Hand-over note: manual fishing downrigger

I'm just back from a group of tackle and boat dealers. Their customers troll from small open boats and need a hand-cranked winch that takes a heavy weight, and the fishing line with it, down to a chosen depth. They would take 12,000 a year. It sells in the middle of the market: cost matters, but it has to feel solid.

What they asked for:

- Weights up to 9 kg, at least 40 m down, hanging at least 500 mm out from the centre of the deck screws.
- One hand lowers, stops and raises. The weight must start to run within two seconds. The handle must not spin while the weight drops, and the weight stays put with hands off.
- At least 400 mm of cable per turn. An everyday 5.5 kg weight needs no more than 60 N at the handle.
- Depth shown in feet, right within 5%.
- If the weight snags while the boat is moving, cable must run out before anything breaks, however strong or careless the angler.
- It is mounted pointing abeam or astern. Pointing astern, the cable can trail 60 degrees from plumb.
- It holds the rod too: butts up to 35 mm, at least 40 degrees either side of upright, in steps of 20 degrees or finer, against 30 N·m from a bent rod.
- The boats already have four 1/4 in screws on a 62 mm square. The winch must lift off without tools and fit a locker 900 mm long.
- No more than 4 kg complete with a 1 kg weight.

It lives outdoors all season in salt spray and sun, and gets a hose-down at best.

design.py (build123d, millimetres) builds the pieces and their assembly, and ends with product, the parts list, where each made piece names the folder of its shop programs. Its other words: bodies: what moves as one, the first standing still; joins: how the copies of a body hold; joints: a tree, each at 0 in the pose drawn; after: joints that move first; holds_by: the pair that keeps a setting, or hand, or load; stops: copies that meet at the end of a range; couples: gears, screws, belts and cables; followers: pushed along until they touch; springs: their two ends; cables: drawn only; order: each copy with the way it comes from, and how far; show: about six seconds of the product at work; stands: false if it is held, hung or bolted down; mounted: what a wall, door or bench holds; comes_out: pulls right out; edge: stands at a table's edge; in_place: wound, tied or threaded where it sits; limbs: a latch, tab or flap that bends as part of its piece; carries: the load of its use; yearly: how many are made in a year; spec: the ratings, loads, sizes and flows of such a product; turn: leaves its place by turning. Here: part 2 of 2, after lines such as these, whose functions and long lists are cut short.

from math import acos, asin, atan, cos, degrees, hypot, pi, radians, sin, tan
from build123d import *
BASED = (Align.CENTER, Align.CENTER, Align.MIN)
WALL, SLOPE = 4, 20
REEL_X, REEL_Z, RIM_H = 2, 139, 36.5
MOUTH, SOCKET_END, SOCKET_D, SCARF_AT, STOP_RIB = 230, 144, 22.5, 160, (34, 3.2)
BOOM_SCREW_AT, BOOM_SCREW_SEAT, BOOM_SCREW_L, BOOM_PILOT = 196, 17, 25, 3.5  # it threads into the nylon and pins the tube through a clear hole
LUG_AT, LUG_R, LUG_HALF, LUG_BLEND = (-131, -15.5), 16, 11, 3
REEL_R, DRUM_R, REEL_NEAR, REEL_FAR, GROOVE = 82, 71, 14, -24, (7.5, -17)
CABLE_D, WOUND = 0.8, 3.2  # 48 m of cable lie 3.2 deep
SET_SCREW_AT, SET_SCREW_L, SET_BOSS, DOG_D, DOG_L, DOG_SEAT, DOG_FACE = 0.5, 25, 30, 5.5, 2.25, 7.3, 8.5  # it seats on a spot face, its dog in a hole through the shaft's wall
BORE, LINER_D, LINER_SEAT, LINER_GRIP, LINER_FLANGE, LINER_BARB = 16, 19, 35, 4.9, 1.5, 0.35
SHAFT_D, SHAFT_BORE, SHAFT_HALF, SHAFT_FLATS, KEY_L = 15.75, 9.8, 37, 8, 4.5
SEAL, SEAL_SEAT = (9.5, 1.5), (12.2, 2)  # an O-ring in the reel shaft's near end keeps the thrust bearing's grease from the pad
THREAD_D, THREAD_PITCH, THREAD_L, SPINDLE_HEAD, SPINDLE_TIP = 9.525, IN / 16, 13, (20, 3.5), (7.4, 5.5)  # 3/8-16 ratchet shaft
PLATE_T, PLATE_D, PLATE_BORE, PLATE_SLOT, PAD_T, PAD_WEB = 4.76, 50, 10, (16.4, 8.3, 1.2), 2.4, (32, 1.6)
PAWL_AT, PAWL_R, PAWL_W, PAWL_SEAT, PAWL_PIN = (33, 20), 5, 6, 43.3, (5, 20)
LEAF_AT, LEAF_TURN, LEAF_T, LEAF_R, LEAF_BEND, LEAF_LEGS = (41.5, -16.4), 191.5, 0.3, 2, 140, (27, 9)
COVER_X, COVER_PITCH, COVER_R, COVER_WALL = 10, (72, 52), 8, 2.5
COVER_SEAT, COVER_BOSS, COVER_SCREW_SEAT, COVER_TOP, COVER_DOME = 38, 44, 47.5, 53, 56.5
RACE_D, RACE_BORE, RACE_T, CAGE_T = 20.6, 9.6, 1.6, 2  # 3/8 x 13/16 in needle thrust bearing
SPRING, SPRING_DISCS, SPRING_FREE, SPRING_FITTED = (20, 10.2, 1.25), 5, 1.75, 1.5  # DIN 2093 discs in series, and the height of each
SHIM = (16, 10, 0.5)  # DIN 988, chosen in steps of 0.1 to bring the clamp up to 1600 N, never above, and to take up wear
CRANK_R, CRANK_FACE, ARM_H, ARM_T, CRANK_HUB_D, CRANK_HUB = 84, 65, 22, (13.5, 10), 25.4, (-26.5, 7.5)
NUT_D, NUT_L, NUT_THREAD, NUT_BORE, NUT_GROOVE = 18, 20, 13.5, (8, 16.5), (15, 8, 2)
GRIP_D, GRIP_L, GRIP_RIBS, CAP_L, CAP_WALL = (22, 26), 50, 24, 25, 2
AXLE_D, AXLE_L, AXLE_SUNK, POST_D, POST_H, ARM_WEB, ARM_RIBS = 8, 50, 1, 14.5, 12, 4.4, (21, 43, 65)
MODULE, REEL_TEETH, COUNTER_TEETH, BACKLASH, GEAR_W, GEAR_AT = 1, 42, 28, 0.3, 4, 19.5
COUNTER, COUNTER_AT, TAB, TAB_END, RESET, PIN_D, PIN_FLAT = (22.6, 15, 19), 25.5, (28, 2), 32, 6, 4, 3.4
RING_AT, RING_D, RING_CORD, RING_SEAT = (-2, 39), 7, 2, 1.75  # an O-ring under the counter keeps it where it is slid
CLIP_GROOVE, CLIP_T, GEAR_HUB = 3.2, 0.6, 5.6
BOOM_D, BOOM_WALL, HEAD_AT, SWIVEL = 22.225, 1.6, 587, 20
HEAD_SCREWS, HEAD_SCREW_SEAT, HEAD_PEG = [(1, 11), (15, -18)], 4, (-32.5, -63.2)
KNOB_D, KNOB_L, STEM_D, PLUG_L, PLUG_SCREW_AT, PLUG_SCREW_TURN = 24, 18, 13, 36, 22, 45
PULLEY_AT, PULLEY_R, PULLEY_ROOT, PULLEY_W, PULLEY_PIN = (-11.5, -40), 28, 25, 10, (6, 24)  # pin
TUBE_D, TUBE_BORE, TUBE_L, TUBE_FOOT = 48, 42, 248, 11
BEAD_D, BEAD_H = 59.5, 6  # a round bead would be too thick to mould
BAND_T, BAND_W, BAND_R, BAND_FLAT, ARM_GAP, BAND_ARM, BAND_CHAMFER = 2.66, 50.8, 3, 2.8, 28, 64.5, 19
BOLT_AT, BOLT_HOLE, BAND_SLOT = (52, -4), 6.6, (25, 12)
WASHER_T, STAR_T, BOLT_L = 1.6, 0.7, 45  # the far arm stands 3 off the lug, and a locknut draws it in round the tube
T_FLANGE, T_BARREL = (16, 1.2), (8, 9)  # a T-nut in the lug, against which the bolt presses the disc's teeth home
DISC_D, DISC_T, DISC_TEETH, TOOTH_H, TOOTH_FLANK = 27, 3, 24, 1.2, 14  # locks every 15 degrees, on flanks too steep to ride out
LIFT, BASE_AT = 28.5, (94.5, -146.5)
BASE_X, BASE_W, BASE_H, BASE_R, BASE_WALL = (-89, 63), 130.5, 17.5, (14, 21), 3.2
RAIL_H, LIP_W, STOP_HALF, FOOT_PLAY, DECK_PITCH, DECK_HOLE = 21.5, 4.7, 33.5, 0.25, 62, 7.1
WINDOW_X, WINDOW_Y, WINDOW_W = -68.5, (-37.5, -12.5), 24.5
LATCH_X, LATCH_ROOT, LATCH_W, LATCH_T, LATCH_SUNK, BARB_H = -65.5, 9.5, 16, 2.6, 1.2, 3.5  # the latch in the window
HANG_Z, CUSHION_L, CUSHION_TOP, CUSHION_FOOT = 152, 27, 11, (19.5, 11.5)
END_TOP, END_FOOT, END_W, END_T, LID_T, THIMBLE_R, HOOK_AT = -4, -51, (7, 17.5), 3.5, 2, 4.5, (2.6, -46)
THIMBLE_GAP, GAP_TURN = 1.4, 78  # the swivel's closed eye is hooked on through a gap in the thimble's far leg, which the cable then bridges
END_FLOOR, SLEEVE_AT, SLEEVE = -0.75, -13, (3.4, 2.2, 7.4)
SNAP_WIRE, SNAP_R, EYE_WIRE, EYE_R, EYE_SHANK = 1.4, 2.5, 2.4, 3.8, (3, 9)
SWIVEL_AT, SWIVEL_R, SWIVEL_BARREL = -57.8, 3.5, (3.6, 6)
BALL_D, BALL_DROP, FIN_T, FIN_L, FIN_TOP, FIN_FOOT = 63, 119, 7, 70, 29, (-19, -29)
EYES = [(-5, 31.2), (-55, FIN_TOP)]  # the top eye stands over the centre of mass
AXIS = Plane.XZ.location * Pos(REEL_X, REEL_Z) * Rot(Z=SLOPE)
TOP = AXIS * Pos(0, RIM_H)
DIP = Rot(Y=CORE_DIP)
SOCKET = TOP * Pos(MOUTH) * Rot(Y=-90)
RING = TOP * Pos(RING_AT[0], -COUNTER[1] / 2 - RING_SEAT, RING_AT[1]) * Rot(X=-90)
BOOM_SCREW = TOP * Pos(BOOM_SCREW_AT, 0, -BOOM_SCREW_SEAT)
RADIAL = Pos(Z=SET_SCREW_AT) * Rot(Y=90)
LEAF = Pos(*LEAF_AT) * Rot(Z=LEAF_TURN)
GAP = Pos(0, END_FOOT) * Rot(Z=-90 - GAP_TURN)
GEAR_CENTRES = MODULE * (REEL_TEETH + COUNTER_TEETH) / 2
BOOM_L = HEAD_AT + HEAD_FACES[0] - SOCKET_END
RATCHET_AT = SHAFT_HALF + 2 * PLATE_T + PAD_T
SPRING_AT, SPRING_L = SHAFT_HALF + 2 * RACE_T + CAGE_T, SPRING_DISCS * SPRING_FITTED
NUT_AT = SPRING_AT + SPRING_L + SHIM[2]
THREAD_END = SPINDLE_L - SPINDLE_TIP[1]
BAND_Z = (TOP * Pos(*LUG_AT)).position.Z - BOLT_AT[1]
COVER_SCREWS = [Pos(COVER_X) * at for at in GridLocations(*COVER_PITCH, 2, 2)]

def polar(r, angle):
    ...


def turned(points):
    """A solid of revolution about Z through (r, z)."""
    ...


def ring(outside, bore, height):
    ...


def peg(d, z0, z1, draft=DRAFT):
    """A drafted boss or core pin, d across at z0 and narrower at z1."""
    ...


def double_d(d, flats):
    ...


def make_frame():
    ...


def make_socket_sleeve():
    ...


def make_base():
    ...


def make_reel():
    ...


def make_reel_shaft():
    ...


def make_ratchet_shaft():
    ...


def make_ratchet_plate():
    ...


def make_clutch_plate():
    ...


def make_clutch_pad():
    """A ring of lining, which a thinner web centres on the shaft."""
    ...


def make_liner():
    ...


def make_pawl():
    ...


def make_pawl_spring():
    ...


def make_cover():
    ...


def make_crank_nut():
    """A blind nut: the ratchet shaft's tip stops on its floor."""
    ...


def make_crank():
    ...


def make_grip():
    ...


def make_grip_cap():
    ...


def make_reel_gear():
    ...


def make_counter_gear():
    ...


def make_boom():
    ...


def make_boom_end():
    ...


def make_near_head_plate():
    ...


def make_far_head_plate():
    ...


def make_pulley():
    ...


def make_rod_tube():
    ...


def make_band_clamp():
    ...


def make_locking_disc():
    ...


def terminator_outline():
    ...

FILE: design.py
def hook_windows():
    """The room under the barbs of the terminator's hooks, open to its back."""
    with BuildPart() as windows, Locations((0, HOOK_AT[1], -END_T / 2)), GridLocations(2 * HOOK_AT[0] - 1.2, 0, 2, 1):
        Box(1.2, 2, END_T + LID_T + 0.1, align=BASED)
    return windows.part

def make_terminator():
    loop = (END_W[1] / 2 + THIMBLE_R) / 2 + 0.3
    with BuildPart() as body:
        with BuildSketch():
            add(terminator_outline())
            with Locations((0, END_FOOT)):
                Circle(END_W[1] / 2 - 0.1)
                Circle(THIMBLE_R, mode=Mode.SUBTRACT)
                Rectangle(2 * THIMBLE_R + 1, THIMBLE_R + 1, align=(Align.CENTER, Align.MIN))
            with Locations(GAP * Pos(THIMBLE_R - 0.5)):
                Rectangle(END_W[1], THIMBLE_GAP, align=(Align.MIN, Align.CENTER), mode=Mode.SUBTRACT)
        extrude(amount=END_T / 2, both=True)
        with BuildSketch(Plane.XY.offset(END_T / 2)):  # the cable goes in, round the thimble and back into its crimp sleeve
            for out, mode in ((0.5, Mode.ADD), (-0.5, Mode.SUBTRACT)):
                with BuildLine():
                    thimble = CenterArc((0, END_FOOT), loop + out, 180, 180)
                    Polyline(thimble @ 1, (0, END_TOP - 9 + 6 * out), thimble @ 0)
                make_face(mode=mode)
            with Locations((0, END_TOP)):
                Rectangle(1, 22)
            with Locations((0, SLEEVE_AT)):
                Rectangle(SLEEVE[0] + 0.3, SLEEVE[2] + 0.8)
                Rectangle(2.2, 7, align=(Align.CENTER, Align.MAX))
            with GridLocations(2 * HOOK_AT[0] + 0.8, 0, 2, 1), Locations((0, HOOK_AT[1])):
                Rectangle(3.2, 4)
        extrude(amount=END_FLOOR - END_T / 2, mode=Mode.SUBTRACT)
        with BuildSketch(Plane.XZ.offset(-HOOK_AT[1])):  # two hooks hold the lid
            x, catch = HOOK_AT[0], END_T / 2 + LID_T + 0.1
            Polygon((x, END_FLOOR), (x + 1, END_FLOOR), (x + 1, catch + 1.2), (x + 0.2, catch + 1.2), (x - 0.45, catch + 0.3), (x - 0.45, catch), (x, catch), align=None)
            mirror(about=Plane.YZ)
        extrude(amount=1, both=True)
        add(hook_windows(), mode=Mode.SUBTRACT)
    return body.part


def make_terminator_lid():
    with BuildPart() as lid:
        with BuildSketch():
            add(terminator_outline())
            with GridLocations(2 * HOOK_AT[0] + 2, 0, 2, 1), Locations((0, HOOK_AT[1])):
                RectangleRounded(2.1, 2.6, 0.3, mode=Mode.SUBTRACT)
        extrude(amount=LID_T)
        with Locations((0, END_FOOT)):  # a nick for a thumbnail
            Box(6, 3, LID_T - 0.4, mode=Mode.SUBTRACT)
    return lid.part


def make_cushion():
    with BuildPart() as cushion:
        with BuildSketch():
            RectangleRounded(CUSHION_TOP, CUSHION_TOP, CUSHION_TOP / 2 - 0.5)
        with BuildSketch(Plane.XY.offset(-CUSHION_L)):
            RectangleRounded(*CUSHION_FOOT, 1.5)
        loft()
        with BuildSketch(Plane.XZ.offset(0.15 - END_T / 2)):  # a tight pocket for the terminator
            add(terminator_outline())
        extrude(amount=END_T + LID_T - 0.3, mode=Mode.SUBTRACT)
        Cylinder(0.75, -4 * END_TOP, mode=Mode.SUBTRACT)
    return cushion.part


def weight_casting():
    with BuildPart() as casting:
        with BuildSketch(Plane.XZ) as fin:
            Polygon((0, FIN_TOP), (-FIN_L, FIN_TOP), (-FIN_L, FIN_FOOT[0]), (0, FIN_FOOT[1]), align=None)
            fillet(fin.vertices().group_by(Axis.X)[0], 2)
        extrude(amount=FIN_T / 2, both=True, taper=2)
        Sphere(BALL_D / 2)
    return casting.part


def make_weight():
    with BuildPart() as weight:
        add(weight_casting())
        for x, z in EYES:
            with Locations((x, 0, z)):
                add([peg(EYE_SHANK[0], 1, -EYE_SHANK[1] - 1.5, 0), peg(2.5, 0, -EYE_SHANK[1] - 4, 0)], mode=Mode.SUBTRACT)
    return weight.part


# Bought parts
def make_tapping_screw(d, length):
    with BuildPart() as screw:
        add(turned([(0, -length), (0.1 * d, -length), (d / 2, 0.8 * d - length), (d / 2, 0), (0.95 * d, 0), (0.95 * d, 0.48 * d), (0.63 * d, 0.83 * d), (0, 0.83 * d)]))
        with Locations((0, 0, 0.83 * d)), PolarLocations(0, 2, 0, 180):
            Box(d, 0.2 * d, d, mode=Mode.SUBTRACT)
    return screw.part


def hexagon(flats, z0, z1):
    with BuildPart() as part:
        with BuildSketch(Plane.XY.offset(z0)):
            RegularPolygon(flats / 2, 6, major_radius=False)
        extrude(amount=z1 - z0)
    return part.part


def make_bolt():
    return hexagon(10, 0, 4) + peg(6, 0, -BOLT_L, 0)


def make_locknut():
    return hexagon(10, 0, 5.2) + peg(9.4, 5.2, 7, 20) - peg(6, 0, 7, 0)


def make_t_nut():
    return ring(T_FLANGE[0], 6, T_FLANGE[1]) + ring(T_BARREL[0], 6, T_FLANGE[1] + T_BARREL[1])


def make_crank_spring():
    outer, inner, t, h = SPRING[0] / 2, SPRING[1] / 2, SPRING[2], SPRING_FITTED
    disc = turned([(outer, -h / 2), (outer - 0.4, -h / 2), (inner, h / 2 - t), (inner, h / 2), (inner + 0.4, h / 2), (outer, t - h / 2)])
    return Part() + [Pos(Z=(k + 0.5) * h) * Rot(X=180 * k) * disc for k in range(SPRING_DISCS)]


def make_star_washer():
    return ring(11, 6.4, STAR_T) - [at * Box(2, 1.2, 3) for at in PolarLocations(5.5, 10).local_locations]


def make_shoulder_screw():
    return peg(13, 0, 5.5, 0) + peg(AXLE_D - 0.02, 0, -AXLE_L, 0) + peg(6, -AXLE_L, -AXLE_L - 11, 0) - hexagon(4, 2.5, 6)


def make_set_screw():
    return turned([(0, 0), (4, 0), (4, DOG_L - SET_SCREW_L), (DOG_D / 2, DOG_L - SET_SCREW_L), (DOG_D / 2, -SET_SCREW_L), (0, -SET_SCREW_L)]) - hexagon(4, -5, 0)


def make_dowel(d, length):
    return turned([(0, 0), (0.4 * d, 0), (d / 2, 0.1 * d), (d / 2, length - 0.1 * d), (0.4 * d, length), (0, length)])


def make_needle_cage():
    needle = Pos(Z=CAGE_T / 2) * Rot(Y=90) * Cylinder(CAGE_T / 2, 3.6)
    return Pos(Z=0.3) * ring(RACE_D, RACE_BORE, CAGE_T - 0.6) + [at * needle for at in PolarLocations((RACE_D + RACE_BORE) / 4, 12).local_locations]


def make_e_clip():
    return ring(7, CLIP_GROOVE, CLIP_T) - Pos(3.5) * Box(7, 2.9, 3)

def make_crimp_sleeve():
    width, height, length = SLEEVE
    return extrude(SlotOverall(width, height) - SlotOverall(2 * CABLE_D + 0.1, CABLE_D), length / 2, both=True)

def make_counter():
    length, height, width = COUNTER
    with BuildPart() as counter:
        Box(length, height, width, align=BASED)
        chamfer(counter.edges().group_by(Axis.Y)[-1], 1)
        with Locations((0, -height / 2, TAB_END - COUNTER_AT)):
            Box(TAB[0], TAB[1], COUNTER_AT + width - TAB_END, align=(Align.CENTER, Align.MIN, Align.MIN))
        with Locations((0, height / 2, width / 2)):  # window with three number wheels
            Box(9, 4, 15, mode=Mode.SUBTRACT)
        with Locations([(0, GEAR_CENTRES - RIM_H + 2.5, width / 2 + k * 4.8) for k in (-1, 0, 1)]):
            Cylinder(6, 4.2)
        with Locations((0, GEAR_CENTRES - RIM_H)):
            add(peg(PIN_D + 0.1, 0, 12, 0), mode=Mode.SUBTRACT)
    return counter.part


def make_counter_spindle():
    with BuildPart() as spindle:
        extrude(Pos(Z=-2) * double_d(PIN_D, PIN_FLAT), amount=GEAR_HUB + 2)
        add(peg(PIN_D, GEAR_HUB, COUNTER_AT - GEAR_AT + 12, 0))
        add(Pos(Z=-CLIP_T - 0.05) * ring(PIN_D + 1, CLIP_GROOVE, CLIP_T + 0.05), mode=Mode.SUBTRACT)
    return spindle.part


def make_wound_cable():
    near, far = GROOVE
    coil = turned([(DRUM_R, near - 1), (DRUM_R + WOUND, near - 0.8), (DRUM_R + WOUND, far + 0.8), (DRUM_R, far + 1)])
    return coil + RADIAL * (peg(CABLE_D, -DRUM_R - 1, 5 - DRUM_R, 0) + peg(4, 3.8 - DRUM_R, 8.5 - DRUM_R, 0))  # its stop lies inside the drum


def make_swivel():
    d, length = SWIVEL_BARREL
    barrel = peg(d, 0, -length, 0) - [peg(SNAP_WIRE + 0.1, -2, -length, 0), peg(d - 1, -1.8, 2.9 - length, 0)]
    return Rot(X=90) * Torus(SWIVEL_R, SNAP_WIRE / 2 - 0.1) + Pos(Z=-SWIVEL_R) * barrel


def make_snap(length):
    with BuildPart() as snap:
        with BuildSketch(Plane.XZ, mode=Mode.PRIVATE) as loop:
            SlotOverall(length, 2 * SNAP_R, rotation=90, align=(Align.MAX, Align.CENTER))
        path = loop.sketch.face().outer_wire()
        with BuildSketch(Plane(path @ 0, z_dir=path % 0)):
            Circle(SNAP_WIRE / 2)
        sweep(path=path)
        add([peg(SNAP_WIRE - 0.1, 0, 4.9, 0), peg(SWIVEL_BARREL[0] - 1.2, 3.9, 4.9, 0)])
    return snap.part


def make_eye():
    return Pos(Z=EYE_R + 0.7) * Rot(Y=90) * Torus(EYE_R, EYE_WIRE / 2) + peg(EYE_SHANK[0], 0.6, -EYE_SHANK[1], 0)


STAND = Pos(Z=LIFT)
AXLE, RIM = STAND * AXIS, STAND * TOP
RATCHET = AXLE * Pos(Z=-RATCHET_AT) * Rot(Z=-2.5)
HEAD = RIM * Pos(HEAD_AT) * Rot(X=-SWIVEL)
CRANK = AXLE * Pos(Z=CRANK_FACE) * Rot(Z=-SLOPE)
GRIP = CRANK * Pos(CRANK_R)
LUG = RIM * Pos(*LUG_AT) * Rot(Z=-SLOPE)
BAND = STAND * Pos(LUG.position.X - BOLT_AT[0], 0, BAND_Z)
SPINDLE = AXLE * Pos(0, GEAR_CENTRES, GEAR_AT) * Rot(Z=180 / COUNTER_TEETH)
BOOM = RIM * Pos(SOCKET_END) * Rot(Y=90)
PLUG = BOOM * Pos(Z=BOOM_L) * Rot(Z=-PLUG_SCREW_TURN)
PULLEY = HEAD * Pos(*PULLEY_AT)
LEAD = Pos((PULLEY * Pos(polar(PULLEY_ROOT + CABLE_D / 2, -SLOPE))).position) * Pos(Z=-28)
HANG = Pos(LEAD.position.X, LEAD.position.Y, HANG_Z)
TERMINATOR = HANG * Rot(Z=-90) * Rot(X=90)
WEIGHT = HANG * Pos(-EYES[0][0], 0, -BALL_DROP)
SNAP_TOP = SWIVEL_AT - SWIVEL_R - SWIVEL_BARREL[1] - 1
SNAP_L = SNAP_TOP + BALL_DROP - EYES[0][1] - 2 * EYE_R - 0.7 + (EYE_WIRE + SNAP_WIRE) / 2 + 0.1

if __name__ == "__main__":
    liner, race, eye, locknut = make_liner(), ring(RACE_D, RACE_BORE, RACE_T), make_eye(), make_locknut()
    cover_screw, head_screw = make_tapping_screw(4.8, 16), make_tapping_screw(2.9, 13)
    FLIP = Rot(X=180)
    assembly = Compound(children=[
        STAND * make_frame(),  # Frame-1
        STAND * SOCKET * make_socket_sleeve(),  # Socket sleeve-1
        Pos(*BASE_AT) * make_base(),  # Base-1
        AXLE * Pos(Z=LINER_SEAT) * liner,  # Liner-1
        AXLE * FLIP * Pos(Z=LINER_SEAT) * liner,  # Liner-2
        AXLE * Rot(Z=90) * make_reel(),  # Reel-1
        AXLE * Rot(Z=90) * make_wound_cable(),  # Wound cable-1
        AXLE * Rot(Z=90) * Pos(Z=GEAR_AT) * make_reel_gear(),  # Reel gear-1
        AXLE * Rot(Z=90) * make_reel_shaft(),  # Reel shaft-1
        AXLE * Rot(Z=90) * RADIAL * Pos(Z=DOG_SEAT - DOG_L + SET_SCREW_L) * make_set_screw(),  # Set screw-1
        AXLE * Rot(Z=90) * Pos(Z=-SHAFT_HALF - PLATE_T) * make_clutch_plate(),  # Clutch plate-1
        AXLE * Pos(Z=PLATE_T - RATCHET_AT) * make_clutch_pad(),  # Clutch pad-1
        RATCHET * make_ratchet_plate(),  # Ratchet plate-1
        RATCHET * make_ratchet_shaft(),  # Ratchet shaft-1
        AXLE * Pos(*PAWL_AT, -PAWL_SEAT - PAWL_W - 0.2) * make_pawl(),  # Pawl-1
        AXLE * Pos(*PAWL_AT, COVER_WALL - COVER_DOME) * make_dowel(*PAWL_PIN),  # Pawl pin-1
        AXLE * LEAF * Pos(Z=-PAWL_SEAT - PAWL_W - 0.2) * make_pawl_spring(),  # Pawl spring-1
        AXLE * Pos(Z=-COVER_SEAT) * make_cover(),  # Cover-1
        *[AXLE * at * FLIP * Pos(Z=COVER_SCREW_SEAT) * cover_screw for at in COVER_SCREWS],  # Cover screw
        AXLE * Pos(Z=SHAFT_HALF - SEAL_SEAT[1] + SEAL[1] / 2) * Torus((SEAL[0] + SEAL[1]) / 2, SEAL[1] / 2),  # Seal-1
        AXLE * Pos(Z=SHAFT_HALF) * race,  # Thrust race-1
        AXLE * Pos(Z=SHAFT_HALF + RACE_T) * make_needle_cage(),  # Needle cage-1
        AXLE * Pos(Z=SPRING_AT - RACE_T) * race,  # Thrust race-2
        AXLE * Pos(Z=SPRING_AT) * make_crank_spring(),  # Crank spring-1
        AXLE * Pos(Z=SPRING_AT + SPRING_L) * ring(*SHIM),  # Shim-1
        AXLE * Pos(Z=NUT_AT) * make_crank_nut(),  # Crank nut-1
        CRANK * make_crank(),  # Crank-1
        GRIP * Pos(Z=0.3) * make_grip(),  # Grip-1
        GRIP * Pos(Z=0.3 + GRIP_L) * make_grip_cap(),  # Grip cap-1
        GRIP * Pos(Z=AXLE_L - AXLE_SUNK) * make_shoulder_screw(),  # Grip screw-1
        GRIP * FLIP * Pos(Z=ARM_WEB) * locknut,  # Locknut-1
        STAND * RING * Pos(Z=RING_CORD / 2) * Torus((RING_D - RING_CORD) / 2, RING_CORD / 2),  # O-ring-1
        RIM * Pos(Z=COUNTER_AT) * make_counter(),  # Counter-1
        SPINDLE * make_counter_spindle(),  # Counter spindle-1
        SPINDLE * make_counter_gear(),  # Counter gear-1
        SPINDLE * Pos(Z=-CLIP_T) * make_e_clip(),  # E-clip-1
        BOOM * make_boom(),  # Boom-1
        STAND * BOOM_SCREW * FLIP * make_tapping_screw(4.2, BOOM_SCREW_L),  # Boom screw-1
        PLUG * make_boom_end(),  # Boom end-1
        PLUG * Pos(BOOM_D / 2, 0, -PLUG_SCREW_AT) * Rot(Y=90) * make_tapping_screw(4.2, 19),  # Boom end screw-1
        HEAD * make_near_head_plate(),  # Near head plate-1
        HEAD * make_far_head_plate(),  # Far head plate-1
        *[HEAD * Pos(*at) * FLIP * Pos(Z=HEAD_SCREW_SEAT) * head_screw for at in HEAD_SCREWS],  # Head screw
        PULLEY * make_pulley(),  # Pulley-1
        PULLEY * Pos(Z=-PULLEY_PIN[1] / 2) * make_dowel(*PULLEY_PIN),  # Pulley pin-1
        STAND * Pos(BAND.position.X, 0, TUBE_FOOT) * make_rod_tube(),  # Rod tube-1
        BAND * make_band_clamp(),  # Band clamp-1
        LUG * Pos(Z=ARM_GAP / 2 - DISC_T) * make_locking_disc(),  # Locking disc-1
        LUG * Pos(Z=-LUG_HALF) * make_t_nut(),  # T-nut-1
        LUG * Pos(Z=ARM_GAP / 2 + BAND_T) * ring(16, BOLT_HOLE, WASHER_T),  # Washer-1
        LUG * Pos(Z=ARM_GAP / 2 + BAND_T + WASHER_T) * make_star_washer(),  # Star washer-1
        LUG * Pos(Z=ARM_GAP / 2 + BAND_T + WASHER_T + STAR_T) * make_bolt(),  # Bolt-1
        LUG * FLIP * Pos(Z=ARM_GAP / 2 + BAND_T) * locknut,  # Locknut-2
        HANG * Rot(Z=-90) * make_cushion(),  # Cushion-1
        TERMINATOR * make_terminator(),  # Terminator-1
        TERMINATOR * Pos(0, SLEEVE_AT, END_FLOOR + SLEEVE[1] / 2) * Rot(X=90) * make_crimp_sleeve(),  # Crimp sleeve-1
        TERMINATOR * Pos(Z=END_T / 2) * make_terminator_lid(),  # Terminator lid-1
        HANG * Pos(Z=SWIVEL_AT) * make_swivel(),  # Swivel-1
        HANG * Pos(Z=SNAP_TOP) * make_snap(SNAP_L),  # Snap-1
        WEIGHT * make_weight(),  # Weight-1
        WEIGHT * Pos(EYES[0][0], 0, EYES[0][1]) * eye,  # Eye-1
        WEIGHT * Pos(EYES[1][0], 0, EYES[1][1]) * Rot(Z=90) * eye,  # Eye-2
    ])


def at(place, *point):
    return [round(v, 3) for v in (place * Pos(*point)).position]


def way(place, *direction):
    return [round(v, 5) for v in (place * Pos(*direction)).position - place.position]


def made(folder, material, finish, **more):
    return {"folder": folder, "material": material, "finish": finish, **more}


def bought(name, **more):
    return {"bought": name, "finish": "stainless steel", **more}


def thread(male, d, pitch, z0, z1):
    return {"threads": [{"male": male, "d": d, "pitch": pitch, "from": [0, 0, z0], "to": [0, 0, z1]}]}


def put(names, place, direction, travel):
    return {"put": names.split(", "), "from": way(place, *direction), "travel": travel}


NYLON, STEEL, HARD, BLACK, BRIGHT = "PA6-GF30", "stainless steel 316", "stainless spring steel 301", "#3b3e44 plastic", "stainless steel"
NEAR, FAR, ALONG, UP, WORLD = (0, 0, 1), (0, 0, -1), (1, 0, 0), (0, 1, 0), Location()
WINDING_R = DRUM_R + WOUND / 2
WOUND_UP = 137  # degrees until the cushion meets the head
PULLEY_RATIO = WINDING_R / (PULLEY_ROOT + CABLE_D / 2)
TILT = [-54, 58.8]  # until the tube meets frame or reel; the teeth lock it up to 45 degrees each way
RATING = 89  # newtons: a 20 lb weight
CABLE_SLOPE = 9.5  # to the boom
SNAP_NAME = "stainless snap swivel, 150 lb"
COUNTER_NAME = "three-digit revolution counter, 1 count a turn"

product = {
    "name": "Manual fishing downrigger",
    "yearly": 12000,
    "pieces": {
        "Frame": made("frame", NYLON, BLACK),
        "Socket sleeve": made("socket_sleeve", NYLON, BLACK),
        "Base": made("base", NYLON, BLACK),
        "Liner": made("liner", "acetal (POM)", "black plastic"),
        "Reel": made("reel", NYLON, "#5a5e66 plastic"),
        "Reel gear": made("reel_gear", "acetal (POM)", "white plastic"),
        "Reel shaft": made("reel_shaft", "phosphor bronze", "bronze"),
        "Clutch plate": made("clutch_plate", STEEL, BRIGHT),
        "Clutch pad": made("clutch_pad", "bakelite", "#4a3a2c plastic"),  # a hard, phenolic-bonded brake lining
        "Ratchet plate": made("ratchet_plate", STEEL, BRIGHT),
        "Ratchet shaft": made("ratchet_shaft", STEEL, BRIGHT, **thread(True, THREAD_D, THREAD_PITCH, THREAD_END - THREAD_L, THREAD_END)),
        "Pawl": made("pawl", NYLON, BLACK),
        "Pawl spring": made("pawl_spring", HARD, BRIGHT, flexible=True),
        "Cover": made("cover", NYLON, BLACK),
        "Crank nut": made("crank_nut", "brass C360", "brass", **thread(False, THREAD_D, THREAD_PITCH, 0, NUT_THREAD)),
        "Crank": made("crank", NYLON, BLACK),
        "Grip": made("grip", "ASA", BLACK),
        "Grip cap": made("grip_cap", "ASA", BLACK),
        "Counter gear": made("counter_gear", "PA6", "white plastic"),
        "Boom": made("boom", STEEL, BRIGHT),
        "Boom end": made("boom_end", NYLON, BLACK),
        "Near head plate": made("near_head_plate", NYLON, BLACK),
        "Far head plate": made("far_head_plate", NYLON, BLACK),
        "Pulley": made("pulley", "acetal (POM)", "white plastic"),
        "Rod tube": made("rod_tube", "PP", BLACK),
        "Band clamp": made("band_clamp", STEEL, BRIGHT),
        "Locking disc": made("locking_disc", STEEL, BRIGHT),
        "Cushion": made("cushion", "rubber EPDM", "black rubber"),
        "Terminator": made("terminator", "PA6", BLACK),
        "Terminator lid": made("terminator_lid", "PA6", BLACK),
        "Weight": made("weight", "cast iron", "dark grey paint"),
        "Wound cable": bought("blackened stainless wire rope 0.8 mm, 150 lb, 48 m, its stop swaged on after threading", finish="blackened steel", material=STEEL, grams=125),
        "Crank spring": bought(f"stack of {SPRING_DISCS} disc springs 20x10.2x1.25 in series, stainless, {SPRING_DISCS * SPRING_FREE} free, 1600 N at {SPRING_L}", material=HARD),
        "Shim": bought("DIN988 shim 10x16x0.5, stainless", material=STEEL),
        "Set screw": bought("ISO4028 M8x25 half-dog set screw with locking patch, A4", material=STEEL, **thread(True, 8, 1.25, 0, DOG_L - SET_SCREW_L)),
        "Pawl pin": bought("ISO2338 5x20"),
        "Pulley pin": bought("ISO2338 6x24"),
        "Cover screw": bought("TAPPING 4.8x16"),
        "Boom screw": bought("TAPPING 4.2x25"),
        "Boom end screw": bought("TAPPING 4.2x19"),
        "Head screw": bought("TAPPING 2.9x13"),
        "Thrust race": bought("thrust race 3/8 x 13/16 x 1/16 in, hardened stainless", material="stainless steel 420"),
        "Needle cage": bought("needle thrust cage 3/8 x 13/16 x 5/64 in, hardened stainless", material="stainless steel 420"),
        "Grip screw": bought("ISO7379 8x50 M6 shoulder screw, A4", material=STEEL, **thread(True, 6, 1, -AXLE_L, -AXLE_L - 11)),
        "Locknut": bought("ISO7040 M6"),
        "T-nut": bought("knurled T-nut M6 x 9, brass", finish="brass", material="brass C260", **thread(False, 6, 1, 0, T_FLANGE[1] + T_BARREL[1])),
        "Bolt": bought("ISO4017 M6x45"),
        "Washer": bought("flat washer 1/4 in x 5/8 in, stainless", material=STEEL),
        "Star washer": bought("DIN6797 A6.4 toothed lock washer, stainless", material=HARD),
        "O-ring": bought("ORING 3x2", finish="black rubber", material="rubber EPDM"),
        "Seal": bought("ORING 9.5x1.5", finish="black rubber", material="rubber EPDM"),
        "E-clip": bought("DIN6799 3.2"),
        "Crimp sleeve": bought("oval crimp sleeve for 1/32 in rope, stainless", material=STEEL),
        "Counter": bought(COUNTER_NAME, finish="light grey plastic", material="ABS"),
        "Counter spindle": bought(COUNTER_NAME, material=STEEL),
        "Swivel": bought(SNAP_NAME, material=HARD),
        "Snap": bought(SNAP_NAME, material=HARD),
        "Eye": bought("screw eye M3 with an epoxy patch that locks and seals, stainless", material=STEEL, **thread(True, EYE_SHANK[0], 0.5, 0, -EYE_SHANK[1])),
    },
    "bodies": {
        "frame": ["Frame-1"],
        "reel": ["Reel-1", "Wound cable-1", "Reel gear-1", "Reel shaft-1", "Set screw-1", "Clutch plate-1", "Thrust race-1", "Seal-1"],
        "ratchet": ["Ratchet shaft-1", "Ratchet plate-1", "Clutch pad-1", "Thrust race-2", "Crank spring-1", "Shim-1"],  # pad, race, springs and shim follow it only by friction
        "cage": ["Needle cage-1"],
        "crank": ["Crank-1", "Crank nut-1", "Grip screw-1", "Locknut-1"],
        "grip": ["Grip-1", "Grip cap-1"],
        "pawl": ["Pawl-1"],
        "counter": ["Counter-1"],
        "counter gear": ["Counter gear-1", "Counter spindle-1", "E-clip-1"],
        "head": ["Near head plate-1", "Far head plate-1", "Head screw-1", "Head screw-2", "Pulley pin-1"],
        "pulley": ["Pulley-1"],
        "holder": ["Band clamp-1", "Rod tube-1", "Locking disc-1", "Washer-1", "Star washer-1"],
        "bolt": ["Bolt-1"],
        "band nut": ["Locknut-2"],
        "weight": ["Terminator-1", "Crimp sleeve-1", "Terminator lid-1", "Cushion-1", "Swivel-1"],
        "ball": ["Snap-1", "Weight-1", "Eye-1", "Eye-2"],  # the snap swivel also swings at both ends
    },
    "joins": [
        ["Liner-1", "Frame-1", "snap"], ["Liner-2", "Frame-1", "snap"], ["Terminator lid-1", "Terminator-1", "snap"],
        ["Reel gear-1", "Reel-1", "press"], ["Counter gear-1", "Counter spindle-1", "press"],  # flats drive them; the liner and the E-clip keep them on
        ["T-nut-1", "Frame-1", "press"], ["Band clamp-1", "Rod tube-1", "clamp"],
        ["Frame-1", "Socket sleeve-1", "overmould"], ["Crank-1", "Crank nut-1", "overmould"], ["Grip cap-1", "Grip-1", "glue"],
        ["Wound cable-1", "Reel-1", "linked"],
        ["Swivel-1", "Terminator-1", "linked"], ["Snap-1", "Eye-1", "linked"],
    ],

    "joints": [
        {"name": "wind", "type": "hinge", "on": "frame", "moves": "reel", "at": at(AXLE), "axis": [0, 1, 0], "range": [-36000, WOUND_UP],
         "holds_by": ["Pawl-1", "Ratchet plate-1"]},  # through the clutch: it pays out only as that slips, while the ratchet stands
        {"name": "slip", "type": "hinge", "on": "reel", "moves": "ratchet", "at": at(AXLE), "axis": [0, 1, 0], "holds_by": ["Clutch pad-1", "Clutch plate-1"]},
        {"name": "cage", "type": "hinge", "on": "ratchet", "moves": "cage", "at": at(AXLE), "axis": [0, 1, 0]},
        {"name": "clutch", "type": "screw", "on": "ratchet", "moves": "crank", "at": at(AXLE), "axis": [0, 1, 0], "pitch": THREAD_PITCH, "range": [-3960, 0], "comes_out": True,
         "holds_by": ["Crank nut-1", "Ratchet shaft-1"]},  # the thread locks itself under the springs
        {"name": "grip", "type": "hinge", "on": "crank", "moves": "grip", "at": at(GRIP), "axis": [0, 1, 0]},
        {"name": "pawl", "type": "hinge", "on": "frame", "moves": "pawl", "at": at(AXLE, *PAWL_AT), "axis": [0, -1, 0], "range": [0, 12]},
        {"name": "reset", "type": "slide", "on": "frame", "moves": "counter", "at": at(RIM, 0, 0, COUNTER_AT), "axis": [0, -1, 0], "range": [0, RESET],
         "holds_by": ["O-ring-1", "Counter-1"]},
        {"name": "count", "type": "hinge", "on": "counter", "moves": "counter gear", "at": at(AXLE, 0, GEAR_CENTRES, GEAR_AT), "axis": [0, 1, 0]},
        {"name": "swivel", "type": "hinge", "on": "frame", "moves": "head", "at": at(HEAD), "axis": way(RIM, *ALONG),
         "holds_by": "load"},  # it hangs free, and the cable's pull swings it into line
        {"name": "pulley", "type": "hinge", "on": "head", "moves": "pulley", "at": at(PULLEY), "axis": way(HEAD, *NEAR)},  # the running cable turns it
        {"name": "tilt", "type": "turn-slide", "on": "frame", "moves": "holder", "at": at(LUG), "axis": [0, -1, 0], "range": {"slide": [0, 2], "turn": TILT},
         "after": {"draw": -720, "slacken": -720, "tilt.slide": 2}, "holds_by": ["Locking disc-1", "Frame-1"]},
        {"name": "slacken", "type": "screw", "on": "frame", "moves": "bolt", "at": at(LUG), "axis": [0, 1, 0], "pitch": 1, "range": [-720, 0], "after": {"draw": -720}},
        {"name": "draw", "type": "screw", "on": "bolt", "moves": "band nut", "at": at(LUG), "axis": [0, -1, 0], "pitch": 1, "range": [-3600, 0], "comes_out": True},
        {"name": "drop", "type": "cord", "on": "head", "moves": "weight", "at": at(LEAD), "range": [-radians(WOUND_UP) * WINDING_R - 0.5, 45700]},
        {"name": "spin", "type": "hinge", "on": "weight", "moves": "ball", "at": at(HANG, 0, 0, SNAP_TOP), "axis": [0, 0, 1]},
    ],
    "limbs": [
        {"name": "latch", "of": "Base-1", "box": [[LATCH_X - LATCH_W / 2 - 0.5, WINDOW_Y[0] + 0.5, BASE_H - 5],
                                                  [LATCH_X + LATCH_W / 2 + 0.5, LATCH_ROOT - 0.5, BASE_H + BARB_H + 1]],
         "at": at(Pos(*BASE_AT), LATCH_X, LATCH_ROOT, BASE_H - LATCH_SUNK - LATCH_T / 2), "axis": [1, 0, 0], "range": [0, 5.5]},
    ],
    "stops": [
        {"joint": "tilt.turn", "at": TILT[0], "between": ["Rod tube-1", "Reel-1"]},
        {"joint": "tilt.turn", "at": TILT[1], "between": ["Rod tube-1", "Frame-1"]},
        {"joint": "draw", "at": 0, "between": ["Locknut-2", "Band clamp-1"]},
        {"joint": "slacken", "at": 0, "between": ["Bolt-1", "Star washer-1"]},
        {"joint": "wind", "at": WOUND_UP, "between": ["Cushion-1", "Far head plate-1"]},
        {"joint": "clutch", "at": 0, "between": ["Crank nut-1", "Ratchet shaft-1"]},
        {"joint": "reset", "at": 0, "between": ["Counter-1", "Frame-1"]},
        {"joint": "reset", "at": RESET, "between": ["Counter gear-1", "Frame-1"]},
    ],
    "couples": [
        {"follows": "count", "drive": "wind", "ratio": -REEL_TEETH / COUNTER_TEETH, "between": ["Counter gear-1", "Reel gear-1"]},
        {"follows": "drop", "drive": "wind", "ratio": -radians(WINDING_R), "drum": "Reel-1"},
    ],
    "followers": [{"joint": "pawl", "between": ["Pawl-1", "Ratchet plate-1"], "toward": -1}],
    "springs": [
        {"copy": "Crank spring-1", "from": ["ratchet", at(AXLE, 0, 0, SPRING_AT)], "to": ["crank", at(AXLE, 0, 0, SPRING_AT + SPRING_L)]},
        {"copy": "Pawl spring-1", "from": ["frame", at(AXLE * LEAF * Rot(Z=LEAF_BEND), LEAF_R, LEAF_LEGS[1], -PAWL_SEAT - PAWL_W / 2)],
         "to": ["pawl", at(AXLE * LEAF, LEAF_R, -LEAF_LEGS[0], -PAWL_SEAT - PAWL_W / 2)]},
    ],
    "cables": [{"d": CABLE_D, "finish": "blackened steel", "through": [
        ["frame", at(AXLE * Rot(Z=CABLE_SLOPE), 0, -DRUM_R - WOUND, GROOVE[1] + 3), way(AXLE * Rot(Z=CABLE_SLOPE), *ALONG)],
        *[["head", at(PULLEY * Rot(Z=turn), 0, PULLEY_ROOT + CABLE_D / 2), way(PULLEY * Rot(Z=turn), *ALONG)] for turn in (CABLE_SLOPE, -30, -70)],
        ["head", at(LEAD, 0, 0, 28), [0, 0, -1]], ["head", at(LEAD), [0, 0, -1]], ["weight", at(HANG, 0, 0, END_TOP), [0, 0, -1]]]}],
    "order": [
        {"put": ["Socket sleeve-1"]}, put("Frame-1", RIM, ALONG, 100),
        put("O-ring-1", DIP, NEAR, 20), put("Counter-1, Counter spindle-1", AXLE, NEAR, 40),
        {"put": ["Counter gear-1"], "path": [way(AXLE, 0, 0, -20), way(AXLE, 0, 30, 0)]}, put("E-clip-1", SPINDLE, (-1, 0, 0), 40),
        {"group": "reel", "steps": [{"put": ["Reel-1"]}, put("Reel gear-1", AXLE, NEAR, 20)]},
        {"put": ["@reel"], "path": [way(AXLE, 0, -20, 0), way(DIP, 240, 0, 0)]},
        put("Liner-1", AXLE, NEAR, 30), put("Liner-2", AXLE, FAR, 30), put("Reel shaft-1", AXLE, FAR, 100), put("Set screw-1", AXLE, UP, 90),
        {"put": ["Wound cable-1"], "in_place": "wound"},
        put("Clutch plate-1", AXLE, FAR, 20),
        {"group": "ratchet", "steps": [{"put": ["Ratchet shaft-1"]}, put("Ratchet plate-1", AXLE, NEAR, 120), put("Clutch pad-1", AXLE, NEAR, 120)]},
        put("@ratchet", AXLE, FAR, 130), put("Pawl pin-1", AXLE, FAR, 30), put("Pawl-1", AXLE, FAR, 20), put("Pawl spring-1", AXLE, FAR, 20),
        put("Cover-1", AXLE, FAR, 30), put("Cover screw-1, Cover screw-2, Cover screw-3, Cover screw-4", AXLE, FAR, 30),
        put("Seal-1", AXLE, NEAR, 40), put("Thrust race-1", AXLE, NEAR, 40), put("Needle cage-1", AXLE, NEAR, 40), put("Thrust race-2", AXLE, NEAR, 40), put("Crank spring-1", AXLE, NEAR, 40),
        put("Shim-1", AXLE, NEAR, 40),
        {"group": "crank", "steps": [{"put": ["Crank nut-1"]}, put("Crank-1", AXLE, NEAR, 40), put("Grip-1", AXLE, NEAR, 30), put("Locknut-1", AXLE, FAR, 20),
                                     put("Grip screw-1", AXLE, NEAR, 80), put("Grip cap-1", AXLE, NEAR, 20)]},
        put("@crank", AXLE, NEAR, 40),
        put("Boom-1", RIM, ALONG, 100), put("Boom screw-1", RIM, FAR, 40), put("Boom end-1", RIM, ALONG, 50), put("Boom end screw-1", PLUG, ALONG, 20),
        {"group": "head", "steps": [{"put": ["Near head plate-1"]}, put("Pulley pin-1", HEAD, FAR, 30), put("Pulley-1", HEAD, FAR, 30)]},
        put("@head", HEAD, NEAR, 40), put("Far head plate-1", HEAD, FAR, 30), put("Head screw-1, Head screw-2", HEAD, FAR, 30),
        put("T-nut-1", LUG, FAR, 20),
        {"group": "holder", "steps": [{"put": ["Band clamp-1"]}, put("Rod tube-1", WORLD, (0, 0, 1), 150), {"put": ["Locking disc-1"], "path": [[0, 5, 0], [40, 0, 0]]}]},
        {"put": ["@holder"], "path": [[0, -2, 0], [-60, 0, 0]]},
        put("Washer-1", LUG, NEAR, 20), put("Star washer-1", LUG, NEAR, 20), put("Bolt-1", LUG, NEAR, 60), put("Locknut-2", LUG, FAR, 20),
        {"group": "weight", "steps": [{"put": ["Terminator-1"]},
                                      {**put("Swivel-1, Snap-1", TERMINATOR * GAP, ALONG, 20),
                                       "turn": {"at": at(TERMINATOR * GAP), "axis": way(TERMINATOR, *FAR), "angle": GAP_TURN}},
                                      put("Crimp sleeve-1", TERMINATOR, NEAR, 10), put("Terminator lid-1", TERMINATOR, NEAR, 10), put("Cushion-1", WORLD, (0, 0, 1), 40)]},
        put("@weight", WORLD, (0, 0, -1), 100),
        {"group": "ball", "steps": [{"put": ["Weight-1"]}, put("Eye-1, Eye-2", WORLD, (0, 0, 1), 15)]},
        put("@ball", WORLD, (0, 0, -1), 100),
        put("Base-1", WORLD, (0, -1, 0), 100),
    ],
    "show": [
        {"move": {"clutch": -290, "grip": 290}, "seconds": 1},
        {"move": {"wind": -180, "slip": 180, "pulley": -180 * PULLEY_RATIO}, "seconds": 1.5},
        {"move": {"clutch": 0, "grip": 0}, "seconds": 1},
        {"move": {"wind": 90, "grip": -270, "pulley": 90 * PULLEY_RATIO}, "seconds": 2.5},
    ],
    "carries": [{"on": ["Pulley pin-1"], "newtons": RATING}],
    "spec": {
        "size": [815, None, 428], "grams": 3600,
        "loads": [{"on": "Pulley pin-1", "newtons": RATING}, {"joint": "wind", "newton_metres": RATING * WINDING_R / 1000},
                  {"on": "Rod tube-1", "newtons": 210, "way": [-1, 0, 0], "at": at(STAND, BAND.position.X - TUBE_D / 2, 0, TUBE_FOOT + TUBE_L - BEAD_H / 2)}],  # a bent rod: 30 N m at the bolt
        "work": [{"drive": "wind", "by": "hand", "out": "drop", "travel": 45700, "newtons": RATING}],
        "mates": [["Base-1", f"holes {DECK_PITCH}"]],
    },
    "stands": False,
    "mounted": ["Frame-1", "Base-1"],  # the deck holds the base, whose lips, end stops and latch hold the frame's foot
    "edge": [1, 0, 200],
}
